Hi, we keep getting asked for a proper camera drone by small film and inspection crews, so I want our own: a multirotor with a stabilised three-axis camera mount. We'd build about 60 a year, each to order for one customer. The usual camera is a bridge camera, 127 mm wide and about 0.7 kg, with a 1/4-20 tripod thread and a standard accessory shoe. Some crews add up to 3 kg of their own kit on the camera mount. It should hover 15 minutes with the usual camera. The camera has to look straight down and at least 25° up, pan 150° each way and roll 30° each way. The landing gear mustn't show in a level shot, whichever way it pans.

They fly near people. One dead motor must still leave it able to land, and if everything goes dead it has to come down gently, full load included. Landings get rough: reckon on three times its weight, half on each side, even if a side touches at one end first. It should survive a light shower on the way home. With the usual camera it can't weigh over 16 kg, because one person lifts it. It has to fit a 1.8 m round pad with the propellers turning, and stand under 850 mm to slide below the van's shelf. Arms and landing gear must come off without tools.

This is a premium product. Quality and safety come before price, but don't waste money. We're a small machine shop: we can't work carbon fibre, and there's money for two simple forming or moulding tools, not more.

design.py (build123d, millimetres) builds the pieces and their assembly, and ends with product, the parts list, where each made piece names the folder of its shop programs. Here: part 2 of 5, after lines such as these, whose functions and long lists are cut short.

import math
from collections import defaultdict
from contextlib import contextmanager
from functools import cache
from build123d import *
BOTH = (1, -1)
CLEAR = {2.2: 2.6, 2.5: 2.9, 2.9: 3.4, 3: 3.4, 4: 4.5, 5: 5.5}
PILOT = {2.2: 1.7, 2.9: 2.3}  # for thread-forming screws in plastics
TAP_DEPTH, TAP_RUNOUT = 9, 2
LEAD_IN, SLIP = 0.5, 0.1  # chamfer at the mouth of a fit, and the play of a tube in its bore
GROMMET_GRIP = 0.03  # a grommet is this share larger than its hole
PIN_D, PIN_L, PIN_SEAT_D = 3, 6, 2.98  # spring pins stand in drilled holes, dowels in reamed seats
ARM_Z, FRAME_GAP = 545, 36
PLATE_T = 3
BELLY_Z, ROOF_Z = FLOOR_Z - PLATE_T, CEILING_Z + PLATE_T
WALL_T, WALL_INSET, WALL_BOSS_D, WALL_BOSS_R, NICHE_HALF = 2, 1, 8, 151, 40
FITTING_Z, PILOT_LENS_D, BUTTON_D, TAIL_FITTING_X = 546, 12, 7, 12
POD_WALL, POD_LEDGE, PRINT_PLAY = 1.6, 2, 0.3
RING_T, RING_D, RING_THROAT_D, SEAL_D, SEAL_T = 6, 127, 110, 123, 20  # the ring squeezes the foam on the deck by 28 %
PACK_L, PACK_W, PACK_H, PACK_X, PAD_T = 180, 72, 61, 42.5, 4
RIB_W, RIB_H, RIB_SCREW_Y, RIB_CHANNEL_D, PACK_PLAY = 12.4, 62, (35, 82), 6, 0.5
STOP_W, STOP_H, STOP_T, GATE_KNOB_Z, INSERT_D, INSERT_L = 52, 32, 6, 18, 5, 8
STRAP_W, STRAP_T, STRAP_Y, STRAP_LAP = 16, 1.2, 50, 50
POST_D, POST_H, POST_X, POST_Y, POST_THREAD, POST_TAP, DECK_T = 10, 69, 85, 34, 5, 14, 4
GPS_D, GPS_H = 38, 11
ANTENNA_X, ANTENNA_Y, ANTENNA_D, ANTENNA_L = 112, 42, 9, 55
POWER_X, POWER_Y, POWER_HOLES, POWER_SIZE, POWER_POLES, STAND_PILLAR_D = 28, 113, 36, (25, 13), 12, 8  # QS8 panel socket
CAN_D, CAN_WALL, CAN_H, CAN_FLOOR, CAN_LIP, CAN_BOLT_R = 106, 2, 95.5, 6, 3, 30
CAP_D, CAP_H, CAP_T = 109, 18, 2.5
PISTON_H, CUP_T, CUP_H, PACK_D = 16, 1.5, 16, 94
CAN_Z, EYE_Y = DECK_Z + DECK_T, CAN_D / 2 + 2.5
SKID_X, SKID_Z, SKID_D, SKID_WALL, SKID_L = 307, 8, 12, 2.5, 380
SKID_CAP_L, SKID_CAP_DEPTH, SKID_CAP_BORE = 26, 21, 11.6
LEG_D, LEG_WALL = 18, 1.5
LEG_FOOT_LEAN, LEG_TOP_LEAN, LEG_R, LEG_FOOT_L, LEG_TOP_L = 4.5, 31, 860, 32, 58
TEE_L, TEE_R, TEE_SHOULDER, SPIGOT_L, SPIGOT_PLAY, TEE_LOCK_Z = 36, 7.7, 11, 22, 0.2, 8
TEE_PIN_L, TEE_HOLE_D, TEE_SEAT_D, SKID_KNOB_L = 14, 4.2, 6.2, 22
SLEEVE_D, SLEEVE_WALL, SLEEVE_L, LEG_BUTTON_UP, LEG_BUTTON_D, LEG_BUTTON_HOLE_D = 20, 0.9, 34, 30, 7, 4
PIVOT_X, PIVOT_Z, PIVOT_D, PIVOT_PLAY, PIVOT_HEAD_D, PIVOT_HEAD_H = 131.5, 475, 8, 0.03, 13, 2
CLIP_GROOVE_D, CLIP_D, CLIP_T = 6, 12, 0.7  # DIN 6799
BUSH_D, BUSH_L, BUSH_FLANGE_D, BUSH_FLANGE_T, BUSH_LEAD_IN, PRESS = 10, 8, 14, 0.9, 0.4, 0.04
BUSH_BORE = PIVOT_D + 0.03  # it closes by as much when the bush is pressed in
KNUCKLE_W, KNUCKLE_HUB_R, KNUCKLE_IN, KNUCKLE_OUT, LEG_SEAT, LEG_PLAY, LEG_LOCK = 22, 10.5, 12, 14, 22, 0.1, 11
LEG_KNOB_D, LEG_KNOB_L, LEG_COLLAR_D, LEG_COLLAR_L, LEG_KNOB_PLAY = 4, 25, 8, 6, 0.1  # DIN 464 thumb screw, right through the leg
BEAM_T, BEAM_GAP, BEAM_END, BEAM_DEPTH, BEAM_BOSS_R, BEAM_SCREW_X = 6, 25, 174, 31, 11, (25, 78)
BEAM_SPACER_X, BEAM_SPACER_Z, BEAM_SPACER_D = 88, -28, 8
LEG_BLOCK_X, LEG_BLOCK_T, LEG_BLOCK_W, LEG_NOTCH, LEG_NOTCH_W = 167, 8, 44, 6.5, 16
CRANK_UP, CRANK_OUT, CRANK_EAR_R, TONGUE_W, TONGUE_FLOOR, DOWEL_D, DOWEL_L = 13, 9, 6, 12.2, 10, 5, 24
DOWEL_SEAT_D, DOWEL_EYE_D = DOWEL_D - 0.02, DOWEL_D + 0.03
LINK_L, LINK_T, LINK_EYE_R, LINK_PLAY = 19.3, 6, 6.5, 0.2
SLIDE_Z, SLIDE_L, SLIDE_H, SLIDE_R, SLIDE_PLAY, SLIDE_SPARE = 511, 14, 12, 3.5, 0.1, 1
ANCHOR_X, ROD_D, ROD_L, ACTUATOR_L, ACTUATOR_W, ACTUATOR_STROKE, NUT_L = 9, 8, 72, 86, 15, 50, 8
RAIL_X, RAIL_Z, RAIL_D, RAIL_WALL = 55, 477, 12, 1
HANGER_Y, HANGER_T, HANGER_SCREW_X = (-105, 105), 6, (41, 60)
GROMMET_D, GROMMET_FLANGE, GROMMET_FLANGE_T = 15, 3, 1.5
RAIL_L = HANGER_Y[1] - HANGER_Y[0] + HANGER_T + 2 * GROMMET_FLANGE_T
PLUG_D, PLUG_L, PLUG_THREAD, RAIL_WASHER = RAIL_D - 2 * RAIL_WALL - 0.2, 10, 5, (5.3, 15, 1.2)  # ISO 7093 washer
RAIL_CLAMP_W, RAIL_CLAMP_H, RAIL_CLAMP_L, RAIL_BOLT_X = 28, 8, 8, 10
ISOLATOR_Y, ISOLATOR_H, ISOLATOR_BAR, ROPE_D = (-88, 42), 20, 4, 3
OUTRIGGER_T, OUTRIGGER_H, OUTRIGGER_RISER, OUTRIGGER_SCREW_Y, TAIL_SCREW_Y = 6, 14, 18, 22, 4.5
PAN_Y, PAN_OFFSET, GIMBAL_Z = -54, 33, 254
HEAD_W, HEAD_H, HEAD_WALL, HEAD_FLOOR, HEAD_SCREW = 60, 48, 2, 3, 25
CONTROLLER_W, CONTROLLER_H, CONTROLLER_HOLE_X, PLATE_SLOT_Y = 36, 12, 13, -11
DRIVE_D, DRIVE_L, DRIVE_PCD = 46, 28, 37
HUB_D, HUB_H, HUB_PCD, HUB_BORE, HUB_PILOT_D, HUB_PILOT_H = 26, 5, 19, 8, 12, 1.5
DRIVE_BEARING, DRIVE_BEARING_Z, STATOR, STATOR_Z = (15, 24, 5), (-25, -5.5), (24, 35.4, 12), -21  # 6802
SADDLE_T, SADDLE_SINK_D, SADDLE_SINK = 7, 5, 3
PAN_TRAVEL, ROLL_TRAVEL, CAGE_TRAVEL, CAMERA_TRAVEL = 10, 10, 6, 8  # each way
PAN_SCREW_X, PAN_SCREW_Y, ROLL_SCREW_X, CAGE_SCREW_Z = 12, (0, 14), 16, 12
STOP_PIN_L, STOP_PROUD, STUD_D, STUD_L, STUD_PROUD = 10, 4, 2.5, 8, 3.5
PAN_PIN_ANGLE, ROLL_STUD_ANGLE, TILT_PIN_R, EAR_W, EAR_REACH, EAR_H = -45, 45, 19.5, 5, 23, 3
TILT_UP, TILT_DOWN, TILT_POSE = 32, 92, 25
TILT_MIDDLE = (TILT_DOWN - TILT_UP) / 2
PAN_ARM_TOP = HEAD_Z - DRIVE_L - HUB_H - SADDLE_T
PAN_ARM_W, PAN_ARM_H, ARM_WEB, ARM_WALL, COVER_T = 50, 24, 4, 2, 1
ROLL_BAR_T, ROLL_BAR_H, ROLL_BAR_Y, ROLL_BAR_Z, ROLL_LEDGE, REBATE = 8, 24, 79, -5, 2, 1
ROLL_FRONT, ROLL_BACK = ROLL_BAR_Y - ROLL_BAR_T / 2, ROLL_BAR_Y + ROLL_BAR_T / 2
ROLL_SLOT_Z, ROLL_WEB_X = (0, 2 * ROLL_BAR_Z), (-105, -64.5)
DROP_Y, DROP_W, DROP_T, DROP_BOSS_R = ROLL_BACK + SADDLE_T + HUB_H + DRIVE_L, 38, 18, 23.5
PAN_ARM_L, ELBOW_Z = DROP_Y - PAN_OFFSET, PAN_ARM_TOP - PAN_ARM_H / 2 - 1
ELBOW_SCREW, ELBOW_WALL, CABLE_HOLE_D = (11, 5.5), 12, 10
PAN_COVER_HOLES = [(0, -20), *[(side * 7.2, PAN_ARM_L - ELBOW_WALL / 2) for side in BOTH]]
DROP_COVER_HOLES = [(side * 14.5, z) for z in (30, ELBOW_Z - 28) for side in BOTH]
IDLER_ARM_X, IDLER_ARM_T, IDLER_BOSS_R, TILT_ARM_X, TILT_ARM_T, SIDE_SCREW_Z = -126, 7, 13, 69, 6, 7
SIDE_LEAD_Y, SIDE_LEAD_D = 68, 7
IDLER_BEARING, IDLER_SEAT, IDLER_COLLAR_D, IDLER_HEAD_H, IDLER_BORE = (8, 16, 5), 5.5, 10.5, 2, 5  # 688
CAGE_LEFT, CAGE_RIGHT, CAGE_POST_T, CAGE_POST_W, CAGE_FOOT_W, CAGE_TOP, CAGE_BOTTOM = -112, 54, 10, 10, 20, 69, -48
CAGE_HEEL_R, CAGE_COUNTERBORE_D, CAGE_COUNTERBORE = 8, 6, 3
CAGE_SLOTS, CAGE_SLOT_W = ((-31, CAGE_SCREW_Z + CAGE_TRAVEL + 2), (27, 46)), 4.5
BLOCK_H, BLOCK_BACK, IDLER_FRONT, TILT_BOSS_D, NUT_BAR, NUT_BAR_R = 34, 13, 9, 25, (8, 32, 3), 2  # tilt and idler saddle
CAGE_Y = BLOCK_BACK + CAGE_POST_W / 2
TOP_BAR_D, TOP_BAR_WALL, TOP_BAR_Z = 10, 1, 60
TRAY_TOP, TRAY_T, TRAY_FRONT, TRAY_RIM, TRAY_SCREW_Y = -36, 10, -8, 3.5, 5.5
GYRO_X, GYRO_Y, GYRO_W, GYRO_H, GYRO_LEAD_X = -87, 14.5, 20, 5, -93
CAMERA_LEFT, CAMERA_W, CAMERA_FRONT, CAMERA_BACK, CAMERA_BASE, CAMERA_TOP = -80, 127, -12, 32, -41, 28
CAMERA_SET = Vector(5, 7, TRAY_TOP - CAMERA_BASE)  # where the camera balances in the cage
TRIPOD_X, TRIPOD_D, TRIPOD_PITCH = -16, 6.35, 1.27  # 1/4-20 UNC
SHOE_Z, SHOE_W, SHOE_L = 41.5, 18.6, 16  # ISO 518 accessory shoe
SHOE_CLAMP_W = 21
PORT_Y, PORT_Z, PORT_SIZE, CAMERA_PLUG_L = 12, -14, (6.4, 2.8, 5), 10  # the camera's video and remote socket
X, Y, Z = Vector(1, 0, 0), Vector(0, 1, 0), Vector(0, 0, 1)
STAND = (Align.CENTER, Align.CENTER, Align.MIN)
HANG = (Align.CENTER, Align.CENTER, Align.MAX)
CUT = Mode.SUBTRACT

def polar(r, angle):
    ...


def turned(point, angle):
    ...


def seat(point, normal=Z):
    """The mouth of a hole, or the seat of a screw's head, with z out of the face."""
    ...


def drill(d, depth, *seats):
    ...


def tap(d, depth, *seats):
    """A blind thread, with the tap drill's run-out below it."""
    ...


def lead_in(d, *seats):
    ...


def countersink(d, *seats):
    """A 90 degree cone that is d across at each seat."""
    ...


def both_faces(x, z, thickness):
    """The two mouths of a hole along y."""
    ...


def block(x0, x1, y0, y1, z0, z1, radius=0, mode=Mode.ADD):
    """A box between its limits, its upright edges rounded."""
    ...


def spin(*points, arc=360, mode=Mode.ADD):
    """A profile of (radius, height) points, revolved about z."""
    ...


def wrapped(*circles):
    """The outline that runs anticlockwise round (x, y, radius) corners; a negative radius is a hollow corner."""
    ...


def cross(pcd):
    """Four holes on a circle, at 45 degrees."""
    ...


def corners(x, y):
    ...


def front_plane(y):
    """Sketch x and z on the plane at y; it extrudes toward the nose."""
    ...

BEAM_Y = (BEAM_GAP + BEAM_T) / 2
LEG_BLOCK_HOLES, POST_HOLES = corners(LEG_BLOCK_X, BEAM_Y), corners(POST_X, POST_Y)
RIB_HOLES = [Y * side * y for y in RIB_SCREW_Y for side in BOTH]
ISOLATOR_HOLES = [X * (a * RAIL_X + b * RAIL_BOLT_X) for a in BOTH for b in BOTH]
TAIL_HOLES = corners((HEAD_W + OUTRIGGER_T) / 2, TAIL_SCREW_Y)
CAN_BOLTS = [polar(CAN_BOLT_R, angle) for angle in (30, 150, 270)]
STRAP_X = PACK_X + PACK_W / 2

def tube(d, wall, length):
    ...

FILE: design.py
@cache
def make_parachute_deck():
    with BuildPart() as deck:
        with BuildSketch():
            ear = POST_D / 2 + 2.5
            add(wrapped((POST_X, -POST_Y, ear), (POST_X, POST_Y, ear), (0, 12, SEAL_D / 2), (-POST_X, POST_Y, ear), (-POST_X, -POST_Y, ear), (0, 0, SEAL_D / 2)))
            with Locations(*POST_HOLES):
                Circle(CLEAR[POST_THREAD] / 2, mode=CUT)
            with Locations(*CAN_BOLTS):
                Circle(CLEAR[4] / 2, mode=CUT)
            Circle(6, mode=CUT)
            with Locations((0, EYE_Y)):  # eye for the parachute's strap, which has a sewn wear sleeve there
                SlotOverall(20, 4.5, mode=CUT)
        extrude(amount=DECK_T)
    return deck.part


@cache
def make_box(width, length, height, radius=3):
    """A bought electronic unit in its case, or a pad."""
    with BuildPart() as box:
        block(-width / 2, width / 2, -length / 2, length / 2, 0, height, radius)
    return box.part


@cache
def make_battery():
    with BuildPart() as pack:
        Box(PACK_W, PACK_L, PACK_H, align=STAND)
        fillet(pack.edges(), 4)
    return pack.part


@cache
def make_battery_strap():
    """Its two ends lap on the outer flank of the right pack, where a hand reaches them beside the parachute deck."""
    height = PLATE_T + PAD_T + PACK_H
    with BuildPart() as strap:
        with BuildSketch(Plane.XZ):
            for more, mode in ((STRAP_T, Mode.ADD), (0, CUT)):
                add(wrapped((STRAP_X - 0.5, 0.5, 0.5 + more), (STRAP_X - 4, height - 4, 4 + more), (4 - STRAP_X, height - 4, 4 + more), (0.5 - STRAP_X, 0.5, 0.5 + more)), mode=mode)
        extrude(amount=STRAP_W / 2, both=True)
        block(STRAP_X + STRAP_T, STRAP_X + 2 * STRAP_T, -STRAP_W / 2, STRAP_W / 2, height - PACK_H / 2 - STRAP_LAP / 2, height - PACK_H / 2 + STRAP_LAP / 2)
    return strap.part


@cache
def make_battery_pad():
    with BuildPart() as pad:
        with BuildSketch():
            RectangleRounded(PACK_W - 8, PACK_L - 16, 6)
            RectangleRounded(PACK_W - 40, PACK_L - 60, 6, mode=CUT)
        extrude(amount=PAD_T)
    return pad.part


RIB_END = PACK_L / 2 + PACK_PLAY


@cache
def make_battery_rib():
    """Stands between the packs, stops them at the tail, and guards the igniter's lead in its channel."""
    with BuildPart() as rib:
        block(-RIB_W / 2, RIB_W / 2, -RIB_END, RIB_END, 0, RIB_H)
        block(-STOP_W / 2, STOP_W / 2, RIB_END, RIB_END + STOP_T, 0, STOP_H, 2)
        with BuildSketch(Plane.YZ):
            near, far = RIB_SCREW_Y
            for y0, y1 in ((RIB_CHANNEL_D, near - 4), (near + 4, far - 4)):
                with Locations(*[(side * (y0 + y1) / 2, RIB_H / 2) for side in BOTH]):
                    RectangleRounded(y1 - y0, RIB_H - 8, 6)
        extrude(amount=RIB_W, both=True, mode=CUT)
        drill(RIB_CHANNEL_D, RIB_H, seat(Z * RIB_H))
        drill(PILOT[2.9], 11, *[seat(p, -Z) for p in RIB_HOLES])
        drill(INSERT_D, INSERT_L + 2, seat((0, -RIB_END, GATE_KNOB_Z), -Y))
    return rib.part


@cache
def make_battery_gate():
    """Shuts the packs in at the nose end of the rib; it stands on the plate, which keeps it from turning."""
    with BuildPart() as gate:
        block(-STOP_W / 2, STOP_W / 2, -STOP_T, 0, 0, STOP_H, 2)
        drill(CLEAR[4], STOP_T, seat(Z * GATE_KNOB_Z, Y))
    return gate.part


@cache
def make_socket_stand():
    """Holds a power socket on the lower plate, so that the upper plate lifts off over it."""
    height, half, back = FRAME_GAP + PLATE_T, POWER_HOLES / 2, POWER_SIZE[1] / 2 + PRINT_PLAY
    with BuildPart() as stand:
        block(-half, half, back, back + WALL_T, 0, height)
        for side in BOTH:
            block(side * half - STAND_PILLAR_D / 2, side * half + STAND_PILLAR_D / 2, -STAND_PILLAR_D / 2, back + WALL_T, 0, height, 3)
            drill(PILOT[2.9], 10, seat(X * side * half, -Z), seat((side * half, 0, height)))
    return stand.part


@cache
def make_power_socket():
    with BuildPart() as socket:
        block(-POWER_HOLES / 2 - 4, POWER_HOLES / 2 + 4, -8, 8, 0, PLATE_T, 3)
        block(-POWER_SIZE[0] / 2, POWER_SIZE[0] / 2, -POWER_SIZE[1] / 2, POWER_SIZE[1] / 2, -7, 9, 2.5)
        block(-11, 11, -5, 5, 0, 9, 1.5, CUT)
        drill(CLEAR[2.9], PLATE_T, *[seat((side * POWER_HOLES / 2, 0, PLATE_T)) for side in BOTH])
    return socket.part


@cache
def make_battery_plug():
    with BuildPart() as plug:
        block(-11 - PRESS / 2, 11 + PRESS / 2, -5 - PRESS / 2, 5 + PRESS / 2, 0, 9, 1.5)
        block(-POWER_SIZE[0] / 2, POWER_SIZE[0] / 2, -POWER_SIZE[1] / 2, POWER_SIZE[1] / 2, 9, 22, 2.5)
    return plug.part


@cache
def make_gps():
    with BuildPart() as gps:
        Cylinder(GPS_D / 2, GPS_H, align=STAND)
        fillet(gps.edges().sort_by(Axis.Z)[-1], 4)
    return gps.part


@cache
def make_panel_unit(neck, body, depth, proud):
    """A unit behind the wall (z = 0 is the wall's inner face) whose threaded neck reaches through it."""
    with BuildPart() as unit:
        block(-body / 2, body / 2, -body / 2, body / 2, -depth, 0, 2)
        Cylinder(neck / 2, WALL_T + 2.5, align=STAND)
        Cylinder(neck / 2 - 1.5, WALL_T + proud, align=STAND)
    return unit.part


@cache
def make_antenna():
    """Hangs under the frame; its threaded neck reaches up through the plate."""
    with BuildPart() as antenna:
        spin((0, -ANTENNA_L), (ANTENNA_D / 2 - 1.5, -ANTENNA_L), (ANTENNA_D / 2, -12), (ANTENNA_D / 2 + 1, -10), (ANTENNA_D / 2 + 1, 0), (BUTTON_D / 2, 0),
             (BUTTON_D / 2, PLATE_T + 3), (0, PLATE_T + 3))
        fillet(antenna.edges().sort_by(Axis.Z)[0], 2)
    return antenna.part


@cache
def make_ring(bore, outside, height):
    with BuildPart() as ring:
        spin((bore / 2, 0), (outside / 2, 0), (outside / 2, height), (bore / 2, height))
    return ring.part


@cache
def make_canister():
    r, bore = CAN_D / 2, CAN_D / 2 - CAN_WALL
    with BuildPart() as can:
        spin((6, 0), (r, 0), (r, CAN_H), (bore - 2, CAN_H), (bore - 2, CAN_H - CAN_LIP), (bore, CAN_H - CAN_LIP), (bore, CAN_FLOOR), (6, CAN_FLOOR))
        drill(4, 5.5, *[seat(p, -Z) for p in CAN_BOLTS])
        block(-8, 8, bore - 4, r + 1, CAN_H - 5, CAN_H, mode=CUT)  # groove for the strap
    return can.part


@cache
def make_gas_generator():
    with BuildPart() as generator:
        spin((0, 0), (6, 0), (6, CAN_FLOOR), (8, CAN_FLOOR), (8, CAN_FLOOR + 4), (4, CAN_FLOOR + 5), (4, CAN_FLOOR + 12), (0, CAN_FLOOR + 12))
    return generator.part


@cache
def make_piston():
    r = CAN_D / 2 - CAN_WALL - 0.15
    with BuildPart() as piston:
        spin((0, PISTON_H - 2), (r - 2, PISTON_H - 2), (r - 2, 0), (r, 0), (r, PISTON_H), (0, PISTON_H))
    return piston.part


@cache
def make_parachute_cup():
    r = PACK_D / 2
    with BuildPart() as cup:
        spin((0, 0), (r + CUP_T, 0), (r + CUP_T, CUP_H), (r, CUP_H), (r, CUP_T), (0, CUP_T))
    return cup.part


@cache
def make_parachute_pack():
    with BuildPart() as pack:
        Cylinder(PACK_D / 2, CAN_H - CAN_FLOOR - PISTON_H - CUP_T, align=STAND)
        fillet(pack.edges().sort_by(Axis.Z)[-1], 8)
    return pack.part


@cache
def make_parachute_cap():
    with BuildPart() as cap:
        with Locations(Z * CAP_T):
            Cylinder(CAP_D / 2, CAP_H, align=HANG)
        fillet(cap.edges().sort_by(Axis.Z)[-1], 2)
        drill(CAN_D + 0.1, CAP_H, seat((0, 0, 0)))
        block(-8, 8, CAN_D / 2 - 3, CAP_D, -CAP_H, -1, mode=CUT)  # way out for the strap
    return cap.part


# ---------------------------------------------------------------- legs
def up_leg(lean):
    """The way up the right leg where it leans inward by this angle."""
    return Vector(-math.sin(math.radians(lean)), 0, math.cos(math.radians(lean)))


def out_of_leg(lean):
    return Y.cross(up_leg(lean))


SKID_CENTRE, PIVOT, ANCHOR = Vector(SKID_X, 0, SKID_Z), Vector(PIVOT_X, 0, PIVOT_Z), Vector(ANCHOR_X, 0, SLIDE_Z)
LEG_FOOT = SKID_CENTRE + up_leg(LEG_FOOT_LEAN) * TEE_SHOULDER
LEG_BEND_CENTRE = LEG_FOOT + up_leg(LEG_FOOT_LEAN) * LEG_FOOT_L - out_of_leg(LEG_FOOT_LEAN) * LEG_R
LEG_TOP = LEG_BEND_CENTRE + out_of_leg(LEG_TOP_LEAN) * LEG_R + up_leg(LEG_TOP_LEAN) * LEG_TOP_L
LEG_LOCKS = [(LEG_FOOT_LEAN, LEG_FOOT + up_leg(LEG_FOOT_LEAN) * TEE_LOCK_Z), (LEG_TOP_LEAN, LEG_TOP - up_leg(LEG_TOP_LEAN) * LEG_LOCK)]
CRANK_PIN = LEG_TOP + up_leg(LEG_TOP_LEAN) * CRANK_UP + out_of_leg(LEG_TOP_LEAN) * CRANK_OUT


def slider(angle):
    """The slider's pin when the leg is raised by this angle."""
    crank = PIVOT + (CRANK_PIN - PIVOT).rotate(Axis.Y, -angle)
    return Vector(crank.X - math.sqrt(LINK_L ** 2 - (SLIDE_Z - crank.Z) ** 2), 0, SLIDE_Z)


def leg_angle(travel):
    """How far the leg is raised when the slider has drawn in by this much."""
    crank, to_slider = CRANK_PIN - PIVOT, slider(0) - X * travel - PIVOT
    between = math.acos((crank.length ** 2 + to_slider.length ** 2 - LINK_L ** 2) / (2 * crank.length * to_slider.length))
    return math.degrees(math.atan2(to_slider.Z, to_slider.X) - between - math.atan2(crank.Z, crank.X))


ACTUATOR_OPEN, LEG_RANGE = slider(0).X - ANCHOR_X, leg_angle(ACTUATOR_STROKE)  # the linkage uses the whole stroke, from limit switch to limit switch


def on_leg(lean, at, side=1):
    """The leg's outer skin beside a point of its centre line, or its inner skin."""
    return seat(at + out_of_leg(lean) * side * LEG_D / 2, out_of_leg(lean) * side)


LEG_BUTTON = on_leg(LEG_FOOT_LEAN, LEG_FOOT + up_leg(LEG_FOOT_LEAN) * LEG_BUTTON_UP)
# The leg's holes: place, diameter and countersink. The skid's knob seats in a cone, which leaves the skid no play
LEG_HOLES = [(on_leg(*LEG_LOCKS[0]), TEE_HOLE_D, TEE_SEAT_D), (on_leg(*LEG_LOCKS[0], -1), TEE_HOLE_D, 0), (LEG_BUTTON, LEG_BUTTON_HOLE_D, 0),
             *[(on_leg(*LEG_LOCKS[1], side), LEG_KNOB_D + LEG_KNOB_PLAY, 0) for side in BOTH]]


@cache
def make_leg():
    on_bend = lambda lean: LEG_BEND_CENTRE + out_of_leg(lean) * LEG_R
    with BuildPart() as leg:
        with BuildLine() as path:
            Line(LEG_FOOT, on_bend(LEG_FOOT_LEAN))
            ThreePointArc(on_bend(LEG_FOOT_LEAN), on_bend((LEG_FOOT_LEAN + LEG_TOP_LEAN) / 2), on_bend(LEG_TOP_LEAN))
            Line(on_bend(LEG_TOP_LEAN), LEG_TOP)
        with BuildSketch(Plane(LEG_FOOT, x_dir=Y, z_dir=up_leg(LEG_FOOT_LEAN))):
            Circle(LEG_D / 2)
            Circle(LEG_D / 2 - LEG_WALL, mode=CUT)
        sweep(path=path.line)
        for mouth, d, sunk in LEG_HOLES:
            drill(d, LEG_D / 2, mouth * Pos(Z))
            if sunk:
                countersink(sunk, mouth)
    return leg.part


@cache
def make_leg_sleeve():
    """Bonded round the leg below the knuckle, where it is bent hardest; it sets how deep the leg goes in."""
    return tube(SLEEVE_D, SLEEVE_WALL, SLEEVE_L)


@cache
def make_leg_button():
    """A push-in plug; taken out, it lets the leg drain."""
    r, shank = LEG_BUTTON_D / 2, LEG_BUTTON_HOLE_D / 2 * (1 + GROMMET_GRIP)
    with BuildPart() as button:
        spin((0, -4), (shank - LEAD_IN, -4), (shank, LEAD_IN - 4), (shank, 0), (r, 0), (r, 2.5), (0, 2.5))
        fillet(button.edges().sort_by(Axis.Z)[-1], 1.5)
    return button.part


def on_knuckle(down, out):
    """A point of the knuckle, so far down the leg from its top end and so far outward."""
    return LEG_TOP - PIVOT - up_leg(LEG_TOP_LEAN) * down + out_of_leg(LEG_TOP_LEAN) * out


@cache
def make_knuckle():
    corner = lambda down, out, r: (on_knuckle(down, out).X, on_knuckle(down, out).Z, r)
    crank, mouth = CRANK_PIN - PIVOT, seat(on_knuckle(LEG_SEAT, 0), -up_leg(LEG_TOP_LEAN))
    with BuildPart() as knuckle:
        with BuildSketch(Plane.XZ):
            add(wrapped((0, 0, KNUCKLE_HUB_R), corner(LEG_SEAT - 1, 1 - KNUCKLE_IN, 1), corner(LEG_SEAT - 1, KNUCKLE_OUT - 1, 1), (crank.X, crank.Z, CRANK_EAR_R)))
            Circle(BUSH_D / 2, mode=CUT)
            with Locations((crank.X, crank.Z)):
                Circle(DOWEL_EYE_D / 2, mode=CUT)
        extrude(amount=KNUCKLE_W / 2, both=True)
        lead_in(BUSH_D, *both_faces(0, 0, KNUCKLE_W))
        for side in BOTH:  # the crank is a tongue between the links
            block(-20, 50, side * TONGUE_W / 2, side * KNUCKLE_W, TONGUE_FLOOR, 40, mode=CUT)
        drill(LEG_D + LEG_PLAY, LEG_SEAT, mouth)
        lead_in(LEG_D + LEG_PLAY, mouth)
        knob = seat(on_knuckle(LEG_LOCK, LEG_D / 2 + LEG_COLLAR_L), out_of_leg(LEG_TOP_LEAN))
        drill(LEG_COLLAR_D + LEG_KNOB_PLAY, LEG_COLLAR_L + LEG_D / 2, knob)  # guides the knob's collar
        drill(LEG_KNOB_D, 2 * LEG_KNOB_L, knob)  # its thread, through the inner wall
    return knuckle.part


@cache
def make_retract_beam():
    """Carries both legs, so that their moments meet in it; z = 0 is the face under the frame. Its slots are longer than the actuators' stroke."""
    pivot_z, slide_z = PIVOT_Z - BELLY_Z, SLIDE_Z - BELLY_Z
    half = [(70, -BEAM_DEPTH - 20, -20), (PIVOT_X, pivot_z, BEAM_BOSS_R), (PIVOT_X + 18, -BEAM_DEPTH - 6.5, -6.5), (BEAM_END - 3, 3 - BEAM_DEPTH, 3), (BEAM_END - 2, -2, 2)]
    with BuildPart() as beam:
        with BuildSketch(Plane.XZ):
            add(wrapped(*half, *[(-x, z, r) for x, z, r in half[::-1]]))
            for side in BOTH:
                with Locations((side * sum(BEAM_SCREW_X) / 2, -BEAM_DEPTH / 2)):
                    SlotOverall(42, 16, mode=CUT)
                with Locations((side * (slider(0).X - ACTUATOR_STROKE / 2), slide_z)):
                    RectangleRounded(ACTUATOR_STROKE + SLIDE_L + 2 * SLIDE_SPARE, SLIDE_H + SLIDE_PLAY, SLIDE_R - 0.3, mode=CUT)
        extrude(amount=BEAM_T / 2, both=True)
        for side in BOTH:
            for x, z in ((PIVOT_X, pivot_z), (ANCHOR_X, slide_z)):
                drill(PIVOT_D, BEAM_T, seat((side * x, BEAM_T / 2, z), Y))
                lead_in(PIVOT_D, *both_faces(side * x, z, BEAM_T))
            drill(CLEAR[3], BEAM_T, seat((side * BEAM_SPACER_X, BEAM_T / 2, BEAM_SPACER_Z), Y))
            tap(3, TAP_DEPTH, *[seat(X * side * x) for x in (*BEAM_SCREW_X, LEG_BLOCK_X)])
    return beam.part


@cache
def make_beam_spacer():
    """Sets the gap between the beams; its screws are tightened on the bench, with the pins in line."""
    with BuildPart() as spacer:
        Cylinder(BEAM_SPACER_D / 2, BEAM_GAP, align=STAND)
        chamfer(spacer.edges().filter_by(GeomType.CIRCLE), LEAD_IN)
        tap(3, TAP_DEPTH, seat(Z * BEAM_GAP), seat((0, 0, 0), -Z))
    return spacer.part


@cache
def make_leg_block():
    """Ties the beams' ends to the upper plate, and stops the rain that enters the side vents."""
    with BuildPart() as leg_block:
        block(-LEG_BLOCK_T / 2, LEG_BLOCK_T / 2, -LEG_BLOCK_W / 2, LEG_BLOCK_W / 2, 0, FRAME_GAP, 3)
        drill(CLEAR[3], FRAME_GAP, *[seat((0, side * BEAM_Y, FRAME_GAP)) for side in BOTH])
    return leg_block.part


@cache
def make_retract_link():
    """The slider's pin turns in the eye at the origin; the crank's dowel is pressed into the other."""
    with BuildPart() as link:
        with BuildSketch(Plane.XZ):
            add(wrapped((0, 0, LINK_EYE_R), (LINK_L, 0, CRANK_EAR_R)))
        extrude(amount=LINK_T / 2, both=True)
        for d, x in ((PIVOT_D, 0), (DOWEL_SEAT_D, LINK_L)):
            drill(d, LINK_T, seat((x, LINK_T / 2, 0), Y))
            lead_in(d, *both_faces(x, 0, LINK_T))
    return link.part


@cache
def make_slide_block():
    thickness = BEAM_T - SLIDE_PLAY
    with BuildPart() as slide:
        with BuildSketch(Plane.XZ):
            RectangleRounded(SLIDE_L, SLIDE_H, SLIDE_R)
            Circle(PIVOT_D / 2, mode=CUT)
        extrude(amount=thickness / 2, both=True)
        lead_in(PIVOT_D, *both_faces(0, 0, thickness))
    return slide.part


PIVOT_GRIP = BEAM_GAP + 2 * BEAM_T + 0.1
PIVOT_L = PIVOT_GRIP + CLIP_T + 2.2


@cache
def make_pivot_pin():
    r, head, groove = (PIVOT_D - PIVOT_PLAY) / 2, PIVOT_HEAD_D / 2, PIVOT_GRIP + CLIP_T + 0.05
    with BuildPart() as pin:
        spin((0, -PIVOT_HEAD_H), (head - LEAD_IN, -PIVOT_HEAD_H), (head, LEAD_IN - PIVOT_HEAD_H), (head, 0), (r, 0), (r, PIVOT_GRIP), (CLIP_GROOVE_D / 2, PIVOT_GRIP),
             (CLIP_GROOVE_D / 2, groove), (r, groove), (r, PIVOT_L - LEAD_IN), (r - LEAD_IN, PIVOT_L), (0, PIVOT_L))
    return pin.part


@cache
def make_pivot_bush():
    r, bore = (BUSH_D + PRESS) / 2, BUSH_BORE / 2
    with BuildPart() as bush:
        spin((bore, -BUSH_FLANGE_T), (BUSH_FLANGE_D / 2, -BUSH_FLANGE_T), (BUSH_FLANGE_D / 2, 0), (r, 0), (r, BUSH_L - BUSH_LEAD_IN), (r - BUSH_LEAD_IN, BUSH_L), (bore, BUSH_L))
    return bush.part


@cache
def make_actuator_case():
    """Gear case with its eye, close under the frame; the motor hangs below the guide tube with the lead screw."""
    with BuildPart() as case:
        with BuildSketch(Plane.YZ.offset(-8)):
            with Locations((0, BELLY_Z - SLIDE_Z - LINK_PLAY)):
                RectangleRounded(BEAM_GAP - LINK_PLAY, 35, 4, align=HANG[1:])
        extrude(amount=28)
        with BuildSketch(Plane.YZ.offset(20)):
            RectangleRounded(ACTUATOR_W, ACTUATOR_W, 3)
        extrude(amount=ACTUATOR_L - 20)
        with Locations(seat((20, 0, -14), X)):
            Cylinder(8, 36, align=STAND)
        drill(PIVOT_D, BEAM_GAP, seat(Y * BEAM_GAP / 2, Y))
        tail = ACTUATOR_OPEN - ROD_L
        drill(ROD_D + 0.1, 30, seat(X * ACTUATOR_L, X))
        drill(ROD_D + 2.2, ACTUATOR_STROKE + NUT_L, seat(X * (tail + NUT_L), X))
        with Locations(seat(X * 20, X)):
            Cylinder(2, 58, align=STAND)
    return case.part


@cache
def make_actuator_rod():
    """Push rod with its eye at the origin and the lead nut at its tail."""
    with BuildPart() as rod:
        with Locations(seat((0, 0, 0), X)):
            Cylinder(ROD_D / 2 - 0.02, ROD_L, align=HANG)
        with Locations(seat(X * -ROD_L, X)):
            Cylinder(ROD_D / 2 + 1, NUT_L, align=STAND)
        drill(4.1, 58, seat(X * -ROD_L, -X))
        with Locations(seat((0, 0, 0), Y)):
            Cylinder(6.5, TONGUE_W)
            Cylinder(PIVOT_D / 2, TONGUE_W, mode=CUT)
    return rod.part


@cache
def make_skid_tee():
    spigot = (LEG_D - 2 * LEG_WALL - SPIGOT_PLAY) / 2
    top = TEE_SHOULDER + SPIGOT_L
    with BuildPart() as tee:
        with BuildSketch(Plane.XZ):
            add(wrapped((0, 0, TEE_R), (LEG_D / 2, TEE_SHOULDER, 0), (-LEG_D / 2, TEE_SHOULDER, 0)))
            Circle((SKID_D + SLIP) / 2, mode=CUT)
        extrude(amount=TEE_L / 2, both=True)
        lead_in(SKID_D + SLIP, *both_faces(0, 0, TEE_L))
        spin((0, TEE_SHOULDER), (spigot, TEE_SHOULDER), (spigot, top - LEAD_IN), (spigot - LEAD_IN, top), (0, top))
        drill(4, LEG_D, seat((LEG_D / 2, 0, TEE_SHOULDER + TEE_LOCK_Z), X))
        drill(PIN_D, 2 * LEG_D, seat(X * LEG_D, X))
    return tee.part


@cache
def make_skid():
    """A spring pin through the middle centres it in its tee."""
    with BuildPart() as skid:
        add(tube(SKID_D, SKID_WALL, SKID_L))
        drill(PIN_D, SKID_D, seat((SKID_L / 2, SKID_D / 2, 0), Y))
    return skid.part


@cache
def make_skid_cap():
    with BuildPart() as cap:
        with Locations(Z * (SKID_CAP_L - SKID_CAP_DEPTH)):
            Cylinder(SKID_Z, SKID_CAP_L, align=HANG)
        fillet(cap.edges().sort_by(Axis.Z)[-1], 4)
        chamfer(cap.edges().sort_by(Axis.Z)[0], 1)
        drill(SKID_CAP_BORE, SKID_CAP_DEPTH, seat((0, 0, 0)))
    return cap.part


# ---------------------------------------------------------------- payload rails
@cache
def make_rail_hanger():
    """Its origin is on the rail's axis; x points outward."""
    top = BELLY_Z - RAIL_Z
    with BuildPart() as hanger:
        with BuildSketch(Plane.XZ):
            add(wrapped((2, 0, 11), (9, 8, 7), (13, 26, -5), (11, 36, 3), (12, top - 2, 2), (-18, top - 2, 2), (-16, -2, 4)))
            Circle(GROMMET_D / 2, mode=CUT)
            with Locations((-7, 21)):
                SlotOverall(22, 4.5, rotation=133, mode=CUT)
        extrude(amount=HANGER_T / 2, both=True)
        lead_in(GROMMET_D, *both_faces(0, 0, HANGER_T))
        tap(3, TAP_DEPTH, *[seat((x - RAIL_X, 0, top)) for x in HANGER_SCREW_X])
    return hanger.part


@cache
def make_grommet(bore, d, length, flange=2, flange_t=1):
    r = d / 2 * (1 + GROMMET_GRIP)
    with BuildPart() as grommet:
        spin((bore / 2, -length), (r - LEAD_IN, -length), (r, LEAD_IN - length), (r, 0), ((d + flange) / 2, 0), ((d + flange) / 2, flange_t), (bore / 2, flange_t))
    return grommet.part


@cache
def make_rail():
    return tube(RAIL_D, RAIL_WALL, RAIL_L)


@cache
def make_rail_plug():
    """Tapped, and glued into the end of a rail; with the end screws off and the clamps eased, the rails draw out and free the gimbal."""
    r, thread_r = PLUG_D / 2, PLUG_THREAD / 2
    with BuildPart() as plug:
        spin((thread_r, 0), (r, 0), (r, PLUG_L - LEAD_IN), (r - LEAD_IN, PLUG_L), (thread_r, PLUG_L))
    return plug.part


@cache
def make_isolator():
    """Two tapped bars with four loops of wire rope between them."""
    with BuildPart() as isolator:
        for z in (0, ISOLATOR_H - ISOLATOR_BAR):
            block(-RAIL_CLAMP_W / 2, RAIL_CLAMP_W / 2, -RAIL_CLAMP_L / 2, RAIL_CLAMP_L / 2, z, z + ISOLATOR_BAR)
        with Locations(*[seat((x, 0, ISOLATOR_H / 2), X) for x in (-6, -2, 2, 6)]):
            Torus((ISOLATOR_H - ISOLATOR_BAR) / 2 + 0.4, ROPE_D / 2)
        drill(3, ISOLATOR_H, *[seat((side * RAIL_BOLT_X, 0, ISOLATOR_H)) for side in BOTH])
    return isolator.part


# ---------------------------------------------------------------- gimbal
@cache
def make_gimbal_plate():
    """The head's lid, with a wing over each front isolator."""
    wing, tip, corner = ISOLATOR_Y[0] - PAN_Y, RAIL_X + RAIL_CLAMP_W / 2 - 3, HEAD_W / 2 - 6
    with BuildPart() as plate:
        with BuildSketch():
            add(wrapped((tip, wing - 2, 5), (tip, wing + 2, 5), (corner, corner, 6), (-corner, corner, 6), (-tip, wing + 2, 5), (-tip, wing - 2, 5)))
            with Locations(*[p + Y * wing for p in ISOLATOR_HOLES], *corners(HEAD_SCREW, HEAD_SCREW)):
                Circle(CLEAR[3] / 2, mode=CUT)
            with GridLocations(2 * CONTROLLER_HOLE_X, 0, 2, 1):
                Circle(CLEAR[2.5] / 2, mode=CUT)
            with Locations((5, PLATE_SLOT_Y)):
                SlotOverall(24, 10, mode=CUT)
        extrude(amount=PLATE_T)
    return plate.part


@cache
def make_tail_plate():
    """Lies across the outriggers and the two rear isolators"""
    with BuildPart() as plate:
        with BuildSketch():
            RectangleRounded(2 * RAIL_X + RAIL_CLAMP_W + 4, OUTRIGGER_RISER + 4, 5)
            with Locations(*ISOLATOR_HOLES, *TAIL_HOLES):
                Circle(CLEAR[3] / 2, mode=CUT)
        extrude(amount=PLATE_T)
    return plate.part


@cache
def make_outrigger():
    """Runs from the head's flank under the retract beams to the rear isolators; z = 0 is the head's underside."""
    tail, low, half = ISOLATOR_Y[1] - PAN_Y, OUTRIGGER_H / 2, OUTRIGGER_RISER / 2
    with BuildPart() as outrigger:
        with BuildSketch(Plane.YZ):
            add(wrapped((-OUTRIGGER_SCREW_Y, low, low), (tail + half - 14, 14, 14), (tail + half - 1, HEAD_H - 1, 1), (tail - half + 1, HEAD_H - 1, 1), (tail - half - 8, OUTRIGGER_H + 8, -8)))
            with Locations((-OUTRIGGER_SCREW_Y, low), (OUTRIGGER_SCREW_Y, low)):
                Circle(CLEAR[3] / 2, mode=CUT)
        extrude(amount=OUTRIGGER_T / 2, both=True)
        tap(3, TAP_DEPTH, *[seat((0, tail + side * TAIL_SCREW_Y, HEAD_H)) for side in BOTH])
    return outrigger.part

def flank_seats(x):
    return [seat((a * x, b * OUTRIGGER_SCREW_Y, OUTRIGGER_H / 2), X * a) for a in BOTH for b in BOTH]


@cache
def make_gimbal_head():
    """Houses the gimbal's controller; the pan motor hangs under its floor."""
    inner, flank = HEAD_W / 2 - HEAD_WALL - 6.5, HEAD_SCREW - 11
    with BuildPart() as head:
        block(-HEAD_W / 2, HEAD_W / 2, -HEAD_W / 2, HEAD_W / 2, 0, HEAD_H, 6)
        with BuildSketch(Plane.XY.offset(HEAD_FLOOR)):
            add(wrapped(*[(p.X, p.Y, 6.5) for angle in range(0, 360, 90) for p in (turned((inner, -flank), angle), turned((inner, flank), angle))]))
        extrude(amount=HEAD_H, mode=CUT)
        drill(16, HEAD_FLOOR, seat(Z * HEAD_FLOOR))
        drill(CLEAR[2.5], HEAD_FLOOR, *[seat(p + Z * HEAD_FLOOR) for p in cross(DRIVE_PCD)])
        tap(3, TAP_DEPTH, *[seat(p + Z * HEAD_H) for p in corners(HEAD_SCREW, HEAD_SCREW)])
        drill(3, 12, *flank_seats(HEAD_W / 2))
    return head.part


@cache
def make_gimbal_controller():
    with BuildPart() as controller:
        block(-CONTROLLER_W / 2, CONTROLLER_W / 2, -CONTROLLER_W / 2, CONTROLLER_W / 2, -CONTROLLER_H, 0, 4)
        drill(2.5, 5, *[seat(X * side * CONTROLLER_HOLE_X) for side in BOTH])
    return controller.part


@cache
def make_drive_case():
    """The gimbal motor's case, its front face on z = 0, tapped at both ends."""
    r, seat_r = DRIVE_D / 2, DRIVE_BEARING[1] / 2
    with BuildPart() as case:
        spin((seat_r, 0), (r - 1, 0), (r, -1), (r, 5 - DRIVE_L), (r - 2.5, -DRIVE_L), (HUB_BORE / 2 + 0.5, -DRIVE_L), (HUB_BORE / 2 + 0.5, 1 - DRIVE_L), (seat_r - 1, 1 - DRIVE_L), (seat_r - 1, -25), (seat_r, -25),
             (seat_r, -21), (r - 2, -21), (r - 2, -6.5), (seat_r, -6.5))
        drill(2.5, 6, *[seat(p) for p in cross(DRIVE_PCD)], *[seat(p - Z * DRIVE_L, -Z) for p in cross(DRIVE_PCD)])
    return case.part


@cache
def make_drive_rotor():
    """Hollow shaft with its magnet bell, which runs round the stator, and with its output hub and pilot."""
    bore, shaft = HUB_BORE / 2, DRIVE_BEARING[0] / 2
    with BuildPart() as rotor:
        spin((bore, -25.5), (shaft, -25.5), (shaft, -20), (shaft + 1.2, -20), (shaft + 1.2, -8.5), (18, -8.5), (18, -20.5), (20.5, -20.5), (20.5, -7), (shaft + 1.2, -7),
             (shaft + 1.2, -5.5), (shaft, -5.5), (shaft, -0.5), (shaft + 1.2, -0.5), (shaft + 1.2, -0.2), (11.5, -0.2), (11.5, 0.3), (HUB_D / 2, 0.3), (HUB_D / 2, HUB_H), (HUB_PILOT_D / 2 - 0.02, HUB_H), (HUB_PILOT_D / 2 - 0.02, HUB_H + HUB_PILOT_H - 0.3),
             (HUB_PILOT_D / 2 - 0.32, HUB_H + HUB_PILOT_H), (bore, HUB_H + HUB_PILOT_H))
        drill(2.5, HUB_H + 0.3, *[seat(p + Z * HUB_H) for p in cross(HUB_PCD)])
    return rotor.part


def hub_holes(face, depth, sink):
    """Pilot bore and sunk screw holes for a gimbal motor's hub."""
    drill(HUB_PILOT_D, depth, face)
    lead_in(HUB_PILOT_D, face)
    drill(CLEAR[2.5], depth, *[face * Pos(p) for p in cross(HUB_PCD)])
    drill(SADDLE_SINK_D, sink, *[face * Pos(p + Z * (sink - depth)) for p in cross(HUB_PCD)])


def arc_between(r, a, b):
    """The angle between two round things of diameters a and b that touch on a circle."""
    return 2 * math.degrees(math.asin((a + b) / 4 / r))


PAN_RANGE, ROLL_RANGE = (reach - arc_between(DRIVE_PCD / 2, PIN_D, STUD_D) for reach in (180, 90 - ROLL_STUD_ANGLE))
PAN_SCREWS = [Vector(side * PAN_SCREW_X, y) for side in BOTH for y in PAN_SCREW_Y]
ROLL_SCREWS = [Vector(side * ROLL_SCREW_X, 0, z) for side in BOTH for z in ROLL_SLOT_Z]
ELBOW_HOLES = [Vector(p.X, 0, ELBOW_Z + p.Y) for p in corners(*ELBOW_SCREW)]


@cache
def make_pan_saddle():
    with BuildPart() as saddle:
        Cylinder(PAN_ARM_W / 2, SADDLE_T, align=STAND)
        hub_holes(seat(Z * SADDLE_T), SADDLE_T, SADDLE_SINK)
        drill(4, SADDLE_T, *[seat(p + Z * SADDLE_T) for p in PAN_SCREWS])
        drill(PIN_SEAT_D, SADDLE_T, seat(polar(DRIVE_PCD / 2, PAN_PIN_ANGLE) + Z * SADDLE_T))
    return saddle.part


def pan_arm_plan():
    return wrapped((0, 0, PAN_ARM_W / 2), (DROP_W / 2 - 1, PAN_ARM_L - 1, 1), (1 - DROP_W / 2, PAN_ARM_L - 1, 1))


def pan_slots():
    """The slots of the pan arm's four screws; the cover has them too, for the key."""
    with BuildSketch() as slots:
        with Locations(*[(side * PAN_SCREW_X, sum(PAN_SCREW_Y) / 2) for side in BOTH]):
            SlotCenterToCenter(PAN_SCREW_Y[1] - PAN_SCREW_Y[0] + 2 * PAN_TRAVEL, CLEAR[4], rotation=90)
    return slots.sketch


@cache
def make_pan_arm():
    bottom = PAN_ARM_TOP - PAN_ARM_H
    with BuildPart() as arm:
        extrude(Pos(0, 0, bottom) * pan_arm_plan(), PAN_ARM_H, dir=Z)
        with BuildSketch(Plane.XY.offset(bottom)):
            x, y = DROP_W / 2 - ARM_WALL - 6.5, PAN_ARM_L - ELBOW_WALL - 6.5
            add(wrapped((11, -9, 6.5), (PAN_ARM_W / 2 - ARM_WALL - 6.5, 2, 6.5), (x, y, 6.5), (-x, y, 6.5), (6.5 + ARM_WALL - PAN_ARM_W / 2, 2, 6.5), (-11, -9, 6.5)))
        extrude(amount=PAN_ARM_H - ARM_WEB, mode=CUT)
        with BuildSketch(Plane.XY.offset(PAN_ARM_TOP)):
            add(pan_slots())
            SlotCenterToCenter(2 * PAN_TRAVEL, CABLE_HOLE_D, rotation=90)
        extrude(amount=-ARM_WEB, mode=CUT)
        tap(2.5, 6, *[seat((x, y, bottom), -Z) for x, y in PAN_COVER_HOLES])
        tap(3, TAP_DEPTH - 1, *[seat(p + Y * PAN_ARM_L, Y) for p in ELBOW_HOLES])
        drill(CABLE_HOLE_D, ELBOW_WALL + 1, seat((0, PAN_ARM_L, ELBOW_Z), Y))
    return arm.part


@cache
def make_pan_cover():
    with BuildPart() as cover:
        with BuildSketch():
            add(pan_arm_plan())
            add(pan_slots(), mode=CUT)
            with Locations(*PAN_COVER_HOLES):
                Circle(CLEAR[2.5] / 2, mode=CUT)
        extrude(amount=COVER_T)
    return cover.part


def drop_arm_outline():
    top = PAN_ARM_TOP - 2
    return wrapped((0, 0, DROP_BOSS_R), (DROP_W / 2 + 12, 22, -12), (DROP_W / 2 - 2, top, 2), (2 - DROP_W / 2, top, 2), (-DROP_W / 2 - 12, 22, -12))


@cache
def make_drop_arm():
    half = DROP_W / 2 - ARM_WALL
    with BuildPart() as arm:
        extrude(front_plane(DROP_Y) * drop_arm_outline(), DROP_T, dir=Y)
        with BuildSketch(front_plane(DROP_Y + ARM_WEB)):
            low, high = DROP_COVER_HOLES[0][1], DROP_COVER_HOLES[2][1]
            side = [(half - 2.5, low, -4), (half - 4.5, low + 11, 4.5), (half - 4.5, high - 11, 4.5), (half - 2.5, high, -4), (half - 4.5, high + 11, 4.5),
                    (half - 4.5, PAN_ARM_TOP - ARM_WALL - 4.5, 4.5)]
            add(wrapped((0, 0, DROP_BOSS_R - ARM_WALL), *side, *[(-x, z, r) for x, z, r in side[::-1]]))
        extrude(amount=-DROP_T, mode=CUT)
        drill(16, ARM_WEB, seat(Y * DROP_Y, -Y))
        drill(CLEAR[2.5], ARM_WEB, *[seat((p.X, DROP_Y, p.Y), -Y) for p in cross(DRIVE_PCD)])
        drill(CLEAR[3], ARM_WEB, *[seat(p + Y * DROP_Y, -Y) for p in ELBOW_HOLES])
        drill(CABLE_HOLE_D, ARM_WEB, seat((0, DROP_Y, ELBOW_Z), -Y))
        tap(2.5, 6, *[seat((x, DROP_Y + DROP_T, z), Y) for x, z in DROP_COVER_HOLES])
    return arm.part


@cache
def make_drop_cover():
    with BuildPart() as cover:
        with BuildSketch():
            add(drop_arm_outline())
            with Locations(*DROP_COVER_HOLES):
                Circle(CLEAR[2.5] / 2, mode=CUT)
        extrude(amount=COVER_T)
    return cover.part


@cache
def make_roll_saddle():
    """The roll bar slides on its ledge."""
    ledge, half = ROLL_BAR_Z - ROLL_BAR_H / 2 - SLIP, ROLL_SCREW_X + 6
    with BuildPart() as saddle:
        with BuildSketch(front_plane(ROLL_BACK + SADDLE_T)):
            add(wrapped((half - 1, ledge - 2, 1), (half - 4, 3, 4), (0, DRIVE_PCD / 2 - 1.5, 6), (4 - half, 3, 4), (1 - half, ledge - 2, 1)))
        extrude(amount=SADDLE_T + ROLL_LEDGE)
        block(-2 * half, 2 * half, ROLL_FRONT, ROLL_BACK, ledge, DRIVE_D, mode=CUT)
        back = Y * (ROLL_BACK + SADDLE_T)
        hub_holes(seat(back, Y), SADDLE_T, SADDLE_SINK)
        drill(4, SADDLE_T, *[seat(back + p, Y) for p in ROLL_SCREWS])
        drill(PIN_SEAT_D, SADDLE_T, seat(back + Z * DRIVE_PCD / 2, Y))
    return saddle.part


def side_screws(x):
    return [Vector(x, ROLL_BAR_Y, ROLL_BAR_Z + side * SIDE_SCREW_Z) for side in BOTH]


@cache
def make_roll_bar():
    """Slides on its saddle by the two middle slots; the leads come through the upper one."""
    left, right, reach = IDLER_ARM_X - REBATE, TILT_ARM_X + REBATE, ROLL_SCREW_X + ROLL_TRAVEL + CLEAR[4] / 2
    starts, ends = [left + 13, *[x + 1.5 for x in ROLL_WEB_X], -reach, reach + 3], [*[x - 1.5 for x in ROLL_WEB_X], -reach - 3, reach, right - 13]
    with BuildPart() as bar:
        with BuildSketch(front_plane(ROLL_BACK)):
            with Locations(((left + right) / 2, ROLL_BAR_Z)):
                RectangleRounded(right - left, ROLL_BAR_H, 1)
            for x0, x1 in zip(starts, ends):
                with Locations(*[((x0 + x1) / 2, z) for z in ROLL_SLOT_Z]):
                    SlotOverall(x1 - x0, CLEAR[4], mode=CUT)
        extrude(amount=ROLL_BAR_T)
        tap(3, TAP_DEPTH, *[seat(p, -X) for p in side_screws(left)], *[seat(p, X) for p in side_screws(right)])
    return bar.part


def side_arm(boss, inner, thickness, window):
    """An arm of the roll frame, from the roll bar forward to the tilt axis; the bar's end lies in its rebate, which squares it."""
    back, half = ROLL_BACK - 3, ROLL_BAR_H / 2 - 3
    with BuildPart() as arm:
        with BuildSketch(Plane.YZ.offset(inner)):
            add(wrapped((0, 0, boss), (back, ROLL_BAR_Z - half, 3), (back, ROLL_BAR_Z + half, 3)))
            add(wrapped(*[(y, y * ROLL_BAR_Z / ROLL_BAR_Y, r) for y, r in window]), mode=CUT)
            with Locations((SIDE_LEAD_Y, ROLL_BAR_Z)):
                Circle(SIDE_LEAD_D / 2, mode=CUT)
            with Locations(*[(p.Y, p.Z) for p in side_screws(0)]):
                Circle(CLEAR[3] / 2, mode=CUT)
        extrude(amount=thickness)
        block(inner, inner + math.copysign(REBATE, thickness), ROLL_FRONT, ROLL_BACK + 1, -DRIVE_D, DRIVE_D, mode=CUT)
    return arm.part


@cache
def make_idler_arm():
    outside = seat(X * (IDLER_ARM_X - IDLER_ARM_T), -X)
    with BuildPart() as arm:
        add(side_arm(IDLER_BOSS_R, IDLER_ARM_X, -IDLER_ARM_T, ((22, 9), (52, 8.5))))
        drill(IDLER_BEARING[1] - 2, IDLER_ARM_T, outside)
        drill(IDLER_SEAT_D, IDLER_SEAT, outside)
        lead_in(IDLER_SEAT_D, outside)
    return arm.part


def round_tilt(r, angle, x=0):
    """A point at an angle about the tilt axis, from the tail upward."""
    return Vector(x, *tuple(polar(r, angle))[:2])


EAR_HALF = math.degrees(math.asin((EAR_W + PIN_D) / 2 / TILT_PIN_R))
TILT_PINS = [round_tilt(TILT_PIN_R, 180 + angle, TILT_ARM_X) for angle in (TILT_DOWN + EAR_HALF, -TILT_UP - EAR_HALF)]
TILT_SCREWS = [round_tilt(DRIVE_PCD / 2, angle + TILT_MIDDLE, TILT_ARM_X) for angle in range(45, 360, 90)]


@cache
def make_tilt_arm():
    with BuildPart() as arm:
        add(side_arm(DRIVE_D / 2, TILT_ARM_X, TILT_ARM_T, ((35, 11), (54, 7))))
        drill(HUB_D + 1.5, TILT_ARM_T, seat(X * TILT_ARM_X, -X))
        drill(CLEAR[2.5], TILT_ARM_T, *[seat(p, -X) for p in TILT_SCREWS])
        drill(PIN_SEAT_D, TILT_ARM_T, *[seat(p, -X) for p in TILT_PINS])
    return arm.part


IDLER_FACE = IDLER_ARM_X - IDLER_ARM_T + IDLER_SEAT
TILT_HUB_FACE = TILT_ARM_X + TILT_ARM_T - HUB_H
IDLER_AXLE_D, IDLER_AXLE_L = IDLER_BEARING[0] + 0.005, IDLER_BEARING[2] + CAGE_LEFT - IDLER_FACE - 1  # a k5 seat
IDLER_SEAT_D = IDLER_BEARING[1] - 0.01  # an N7 seat
AXLE_SCREW_L, TILT_SINK = 5, 4
POST_MIDDLES = {1: CAGE_RIGHT + CAGE_POST_T / 2, -1: CAGE_LEFT - CAGE_POST_T / 2}


@cache
def make_idler_axle():
    r, head = IDLER_AXLE_D / 2, IDLER_COLLAR_D / 2
    with BuildPart() as axle:
        spin((IDLER_BORE / 2, -IDLER_HEAD_H), (head - LEAD_IN, -IDLER_HEAD_H), (head, LEAD_IN - IDLER_HEAD_H), (head, 0), (r, 0), (r, IDLER_AXLE_L - LEAD_IN),
             (r - LEAD_IN, IDLER_AXLE_L), (IDLER_BORE / 2, IDLER_AXLE_L))
    return axle.part


def clamp_seats(side, y, normal=-Y):
    """The two screws that clamp a post of the cage to its saddle."""
    return [seat((POST_MIDDLES[side], y, k * CAGE_SCREW_Z), normal) for k in BOTH]


@cache
def make_tilt_saddle():
    """The ear on its front is the tilt axis's stop."""
    y, z, r, outer = BLOCK_BACK - 2, BLOCK_H / 2 - 2, EAR_W / 2, CAGE_RIGHT + CAGE_POST_T
    ear = lambda root: [(-root, r + 3.5, -3.5), (r - EAR_REACH, 0, r), (-root, -r - 3.5, -3.5)]
    with BuildPart() as saddle:
        extrude(Plane.YZ.offset(CAGE_RIGHT) * wrapped((y, -z, 2), (y, z, 2), (-y, z, 2), *ear(BLOCK_BACK + 3.5), (-y, -z, 2)), CAGE_POST_T, dir=X)
        extrude(Plane.YZ.offset(outer) * wrapped((0, 0, TILT_BOSS_D / 2), *ear(BLOCK_BACK + 2)), EAR_H, dir=X)
        with Locations(seat(X * outer, X)):
            Cylinder(TILT_BOSS_D / 2, TILT_HUB_FACE - outer, align=STAND)
        hub_holes(seat(X * TILT_HUB_FACE, X), TILT_HUB_FACE - CAGE_RIGHT, TILT_SINK)
        drill(CLEAR[3], 2 * BLOCK_BACK, *clamp_seats(1, -BLOCK_BACK))
    return saddle.part


@cache
def make_idler_saddle():
    with BuildPart() as saddle:
        with BuildSketch(Plane.YZ.offset(CAGE_LEFT)):
            with Locations(((BLOCK_BACK - IDLER_FRONT) / 2, 0)):
                RectangleRounded(BLOCK_BACK + IDLER_FRONT, BLOCK_H, 2)
        extrude(amount=-CAGE_POST_T)
        with Locations(seat(X * CAGE_LEFT, -X)):
            Cylinder(IDLER_COLLAR_D / 2, CAGE_LEFT - IDLER_FACE, align=STAND)
        drill(IDLER_BEARING[0], CAGE_LEFT - IDLER_FACE, seat(X * IDLER_FACE, -X))
        lead_in(IDLER_BEARING[0], seat(X * IDLER_FACE, -X))
        drill(CLEAR[3], BLOCK_BACK + IDLER_FRONT, *clamp_seats(-1, -IDLER_FRONT))
        drill(3, IDLER_FRONT, seat((POST_MIDDLES[-1], -IDLER_FRONT, 0), -Y))  # a set screw holds the axle
    return saddle.part


@cache
def make_nut_bar():
    """Lies behind a post's slot and takes both of its clamp screws"""
    with BuildPart() as bar:
        with BuildSketch():
            RectangleRounded(*NUT_BAR[:2], NUT_BAR_R)
            with GridLocations(0, 2 * CAGE_SCREW_Z, 1, 2):
                Circle(3 / 2, mode=CUT)
        extrude(amount=NUT_BAR[2])
    return bar.part


def tray_seats(x, side):
    return [seat((x, k * TRAY_SCREW_Y, TRAY_TOP - TRAY_T / 2), X * side) for k in BOTH]


@cache
def make_cage_post():
    """An upright of the camera cage, its inner face on x = 0; it slides on its saddle by the long slot, and the tray's end lies in its rebate."""
    foot, waist = CAGE_FOOT_W / 2 - 3, CAGE_POST_W / 2 + 6
    with BuildPart() as post:
        with BuildSketch(Plane.YZ):
            flank = [(foot, CAGE_BOTTOM + 3, 3), (foot, TRAY_TOP, 3), (waist, TRAY_TOP + 11, -6), (waist, TOP_BAR_Z - 14, -6)]
            add(wrapped(*flank, (0, TOP_BAR_Z, CAGE_TOP - TOP_BAR_Z), *[(-y, z, r) for y, z, r in flank[::-1]]))
        extrude(amount=CAGE_POST_T)
        block(0, REBATE, -CAGE_FOOT_W, CAGE_FOOT_W, CAGE_BOTTOM, TRAY_TOP, mode=CUT)
        drill(TOP_BAR_D + SLIP, CAGE_POST_T, seat(Z * TOP_BAR_Z, -X))
        lead_in(TOP_BAR_D + SLIP, seat(Z * TOP_BAR_Z, -X))
        with BuildSketch(Plane.XZ):
            for z0, z1 in CAGE_SLOTS:
                with Locations((CAGE_POST_T / 2, (z0 + z1) / 2)):
                    SlotOverall(z1 - z0, CAGE_SLOT_W, rotation=90)
            with Locations((CAGE_POST_T, CAGE_BOTTOM)):
                Rectangle(2 * CAGE_HEEL_R, 2 * CAGE_HEEL_R)
            with Locations((CAGE_POST_T - CAGE_HEEL_R, CAGE_BOTTOM + CAGE_HEEL_R)):
                Circle(CAGE_HEEL_R, mode=CUT)
        extrude(amount=CAGE_FOOT_W, both=True, mode=CUT)
        drill(CLEAR[3], CAGE_POST_T, *tray_seats(CAGE_POST_T, 1))
        drill(CAGE_COUNTERBORE_D, CAGE_COUNTERBORE, *tray_seats(CAGE_POST_T, 1))
        drill(3, CAGE_TOP - TOP_BAR_Z, seat((CAGE_POST_T / 2, 0, CAGE_TOP)))
    return post.part


TRIPOD = Vector(TRIPOD_X, 0, CAMERA_BASE) + CAMERA_SET


@cache
def make_camera_tray():
    bottom, left, right, back = TRAY_TOP - TRAY_T, CAGE_LEFT - REBATE, CAGE_RIGHT + REBATE, CAGE_Y + CAGE_FOOT_W / 2
    narrow, wide = GYRO_Y - GYRO_W / 2 - TRAY_RIM, GYRO_X + GYRO_W / 2 + TRAY_RIM
    with BuildPart() as tray:
        with BuildSketch(Plane.XY.offset(bottom)):
            add(wrapped((right - 10, TRAY_FRONT + 10, 10), (right - 1, back - 1, 1), (left + 1, back - 1, 1), (left + 5, narrow + 5, 5), (wide + 4, TRAY_FRONT + 6, 6)))
            with Locations((TRIPOD.X, TRIPOD.Y)):  # the camera slides in this slot until it balances
                SlotCenterToCenter(2 * CAMERA_TRAVEL, 6.6, rotation=90, mode=CUT)
            for x0, x1 in ((wide + 1, TRIPOD.X - 9), (TRIPOD.X + 9, right - 13)):
                with Locations(((x0 + x1) / 2, (TRAY_FRONT + back) / 2)):
                    RectangleRounded(x1 - x0, back - TRAY_FRONT - 2 * TRAY_RIM, 5, mode=CUT)
            with Locations((GYRO_LEAD_X, GYRO_Y)):
                Circle(2, mode=CUT)
        extrude(amount=TRAY_T)
        room = GYRO_W / 2 + 1
        block(GYRO_X - room - 2, GYRO_X + room, GYRO_Y - room, GYRO_Y + room, bottom, bottom + GYRO_H + 2, 3.5, CUT)
        tap(3, TAP_DEPTH, *[Pos(Y * CAGE_Y) * s for x, side in ((left, -1), (right, 1)) for s in tray_seats(x, side)])
    return tray.part


TOP_BAR_L = CAGE_RIGHT - CAGE_LEFT + 2 * CAGE_POST_T


@cache
def make_top_bar():
    return tube(TOP_BAR_D, TOP_BAR_WALL, TOP_BAR_L)


@cache
def make_shoe_clamp():
    """Rides on the top bar and steadies the camera by its accessory shoe; its origin is on the bar's axis."""
    foot, half = SHOE_Z + CAMERA_SET.Z + 0.1 - TOP_BAR_Z, SHOE_W / 2 - 0.15
    with BuildPart() as clamp:
        with BuildSketch(Plane.XZ):
            with Locations((0, foot + 0.9)):
                Rectangle(2 * half, 1.8)
            with Locations((0, 4.5)):
                RectangleRounded(SHOE_CLAMP_W, 25, 2)
            with Locations((0, foot + 4)):
                Rectangle(13, 6)
            with Locations(*[(side * SHOE_CLAMP_W / 2, foot + 4.1) for side in BOTH]):
                SlotOverall(13.5, 4.6, mode=CUT)
            with Locations((0, 17)):
                RectangleRounded(11, 18, 3, mode=CUT)
        extrude(amount=SHOE_L / 2, both=True)
        drill(TOP_BAR_D + SLIP, SHOE_CLAMP_W, seat(X * SHOE_CLAMP_W / 2, X))
        lead_in(TOP_BAR_D + SLIP, seat(X * SHOE_CLAMP_W / 2, X))
        drill(3, SHOE_L / 2, seat(Y * -SHOE_L / 2, -Y))
    return clamp.part


PORT = Plane((CAMERA_LEFT, PORT_Y, PORT_Z), x_dir=Z, z_dir=-X).location
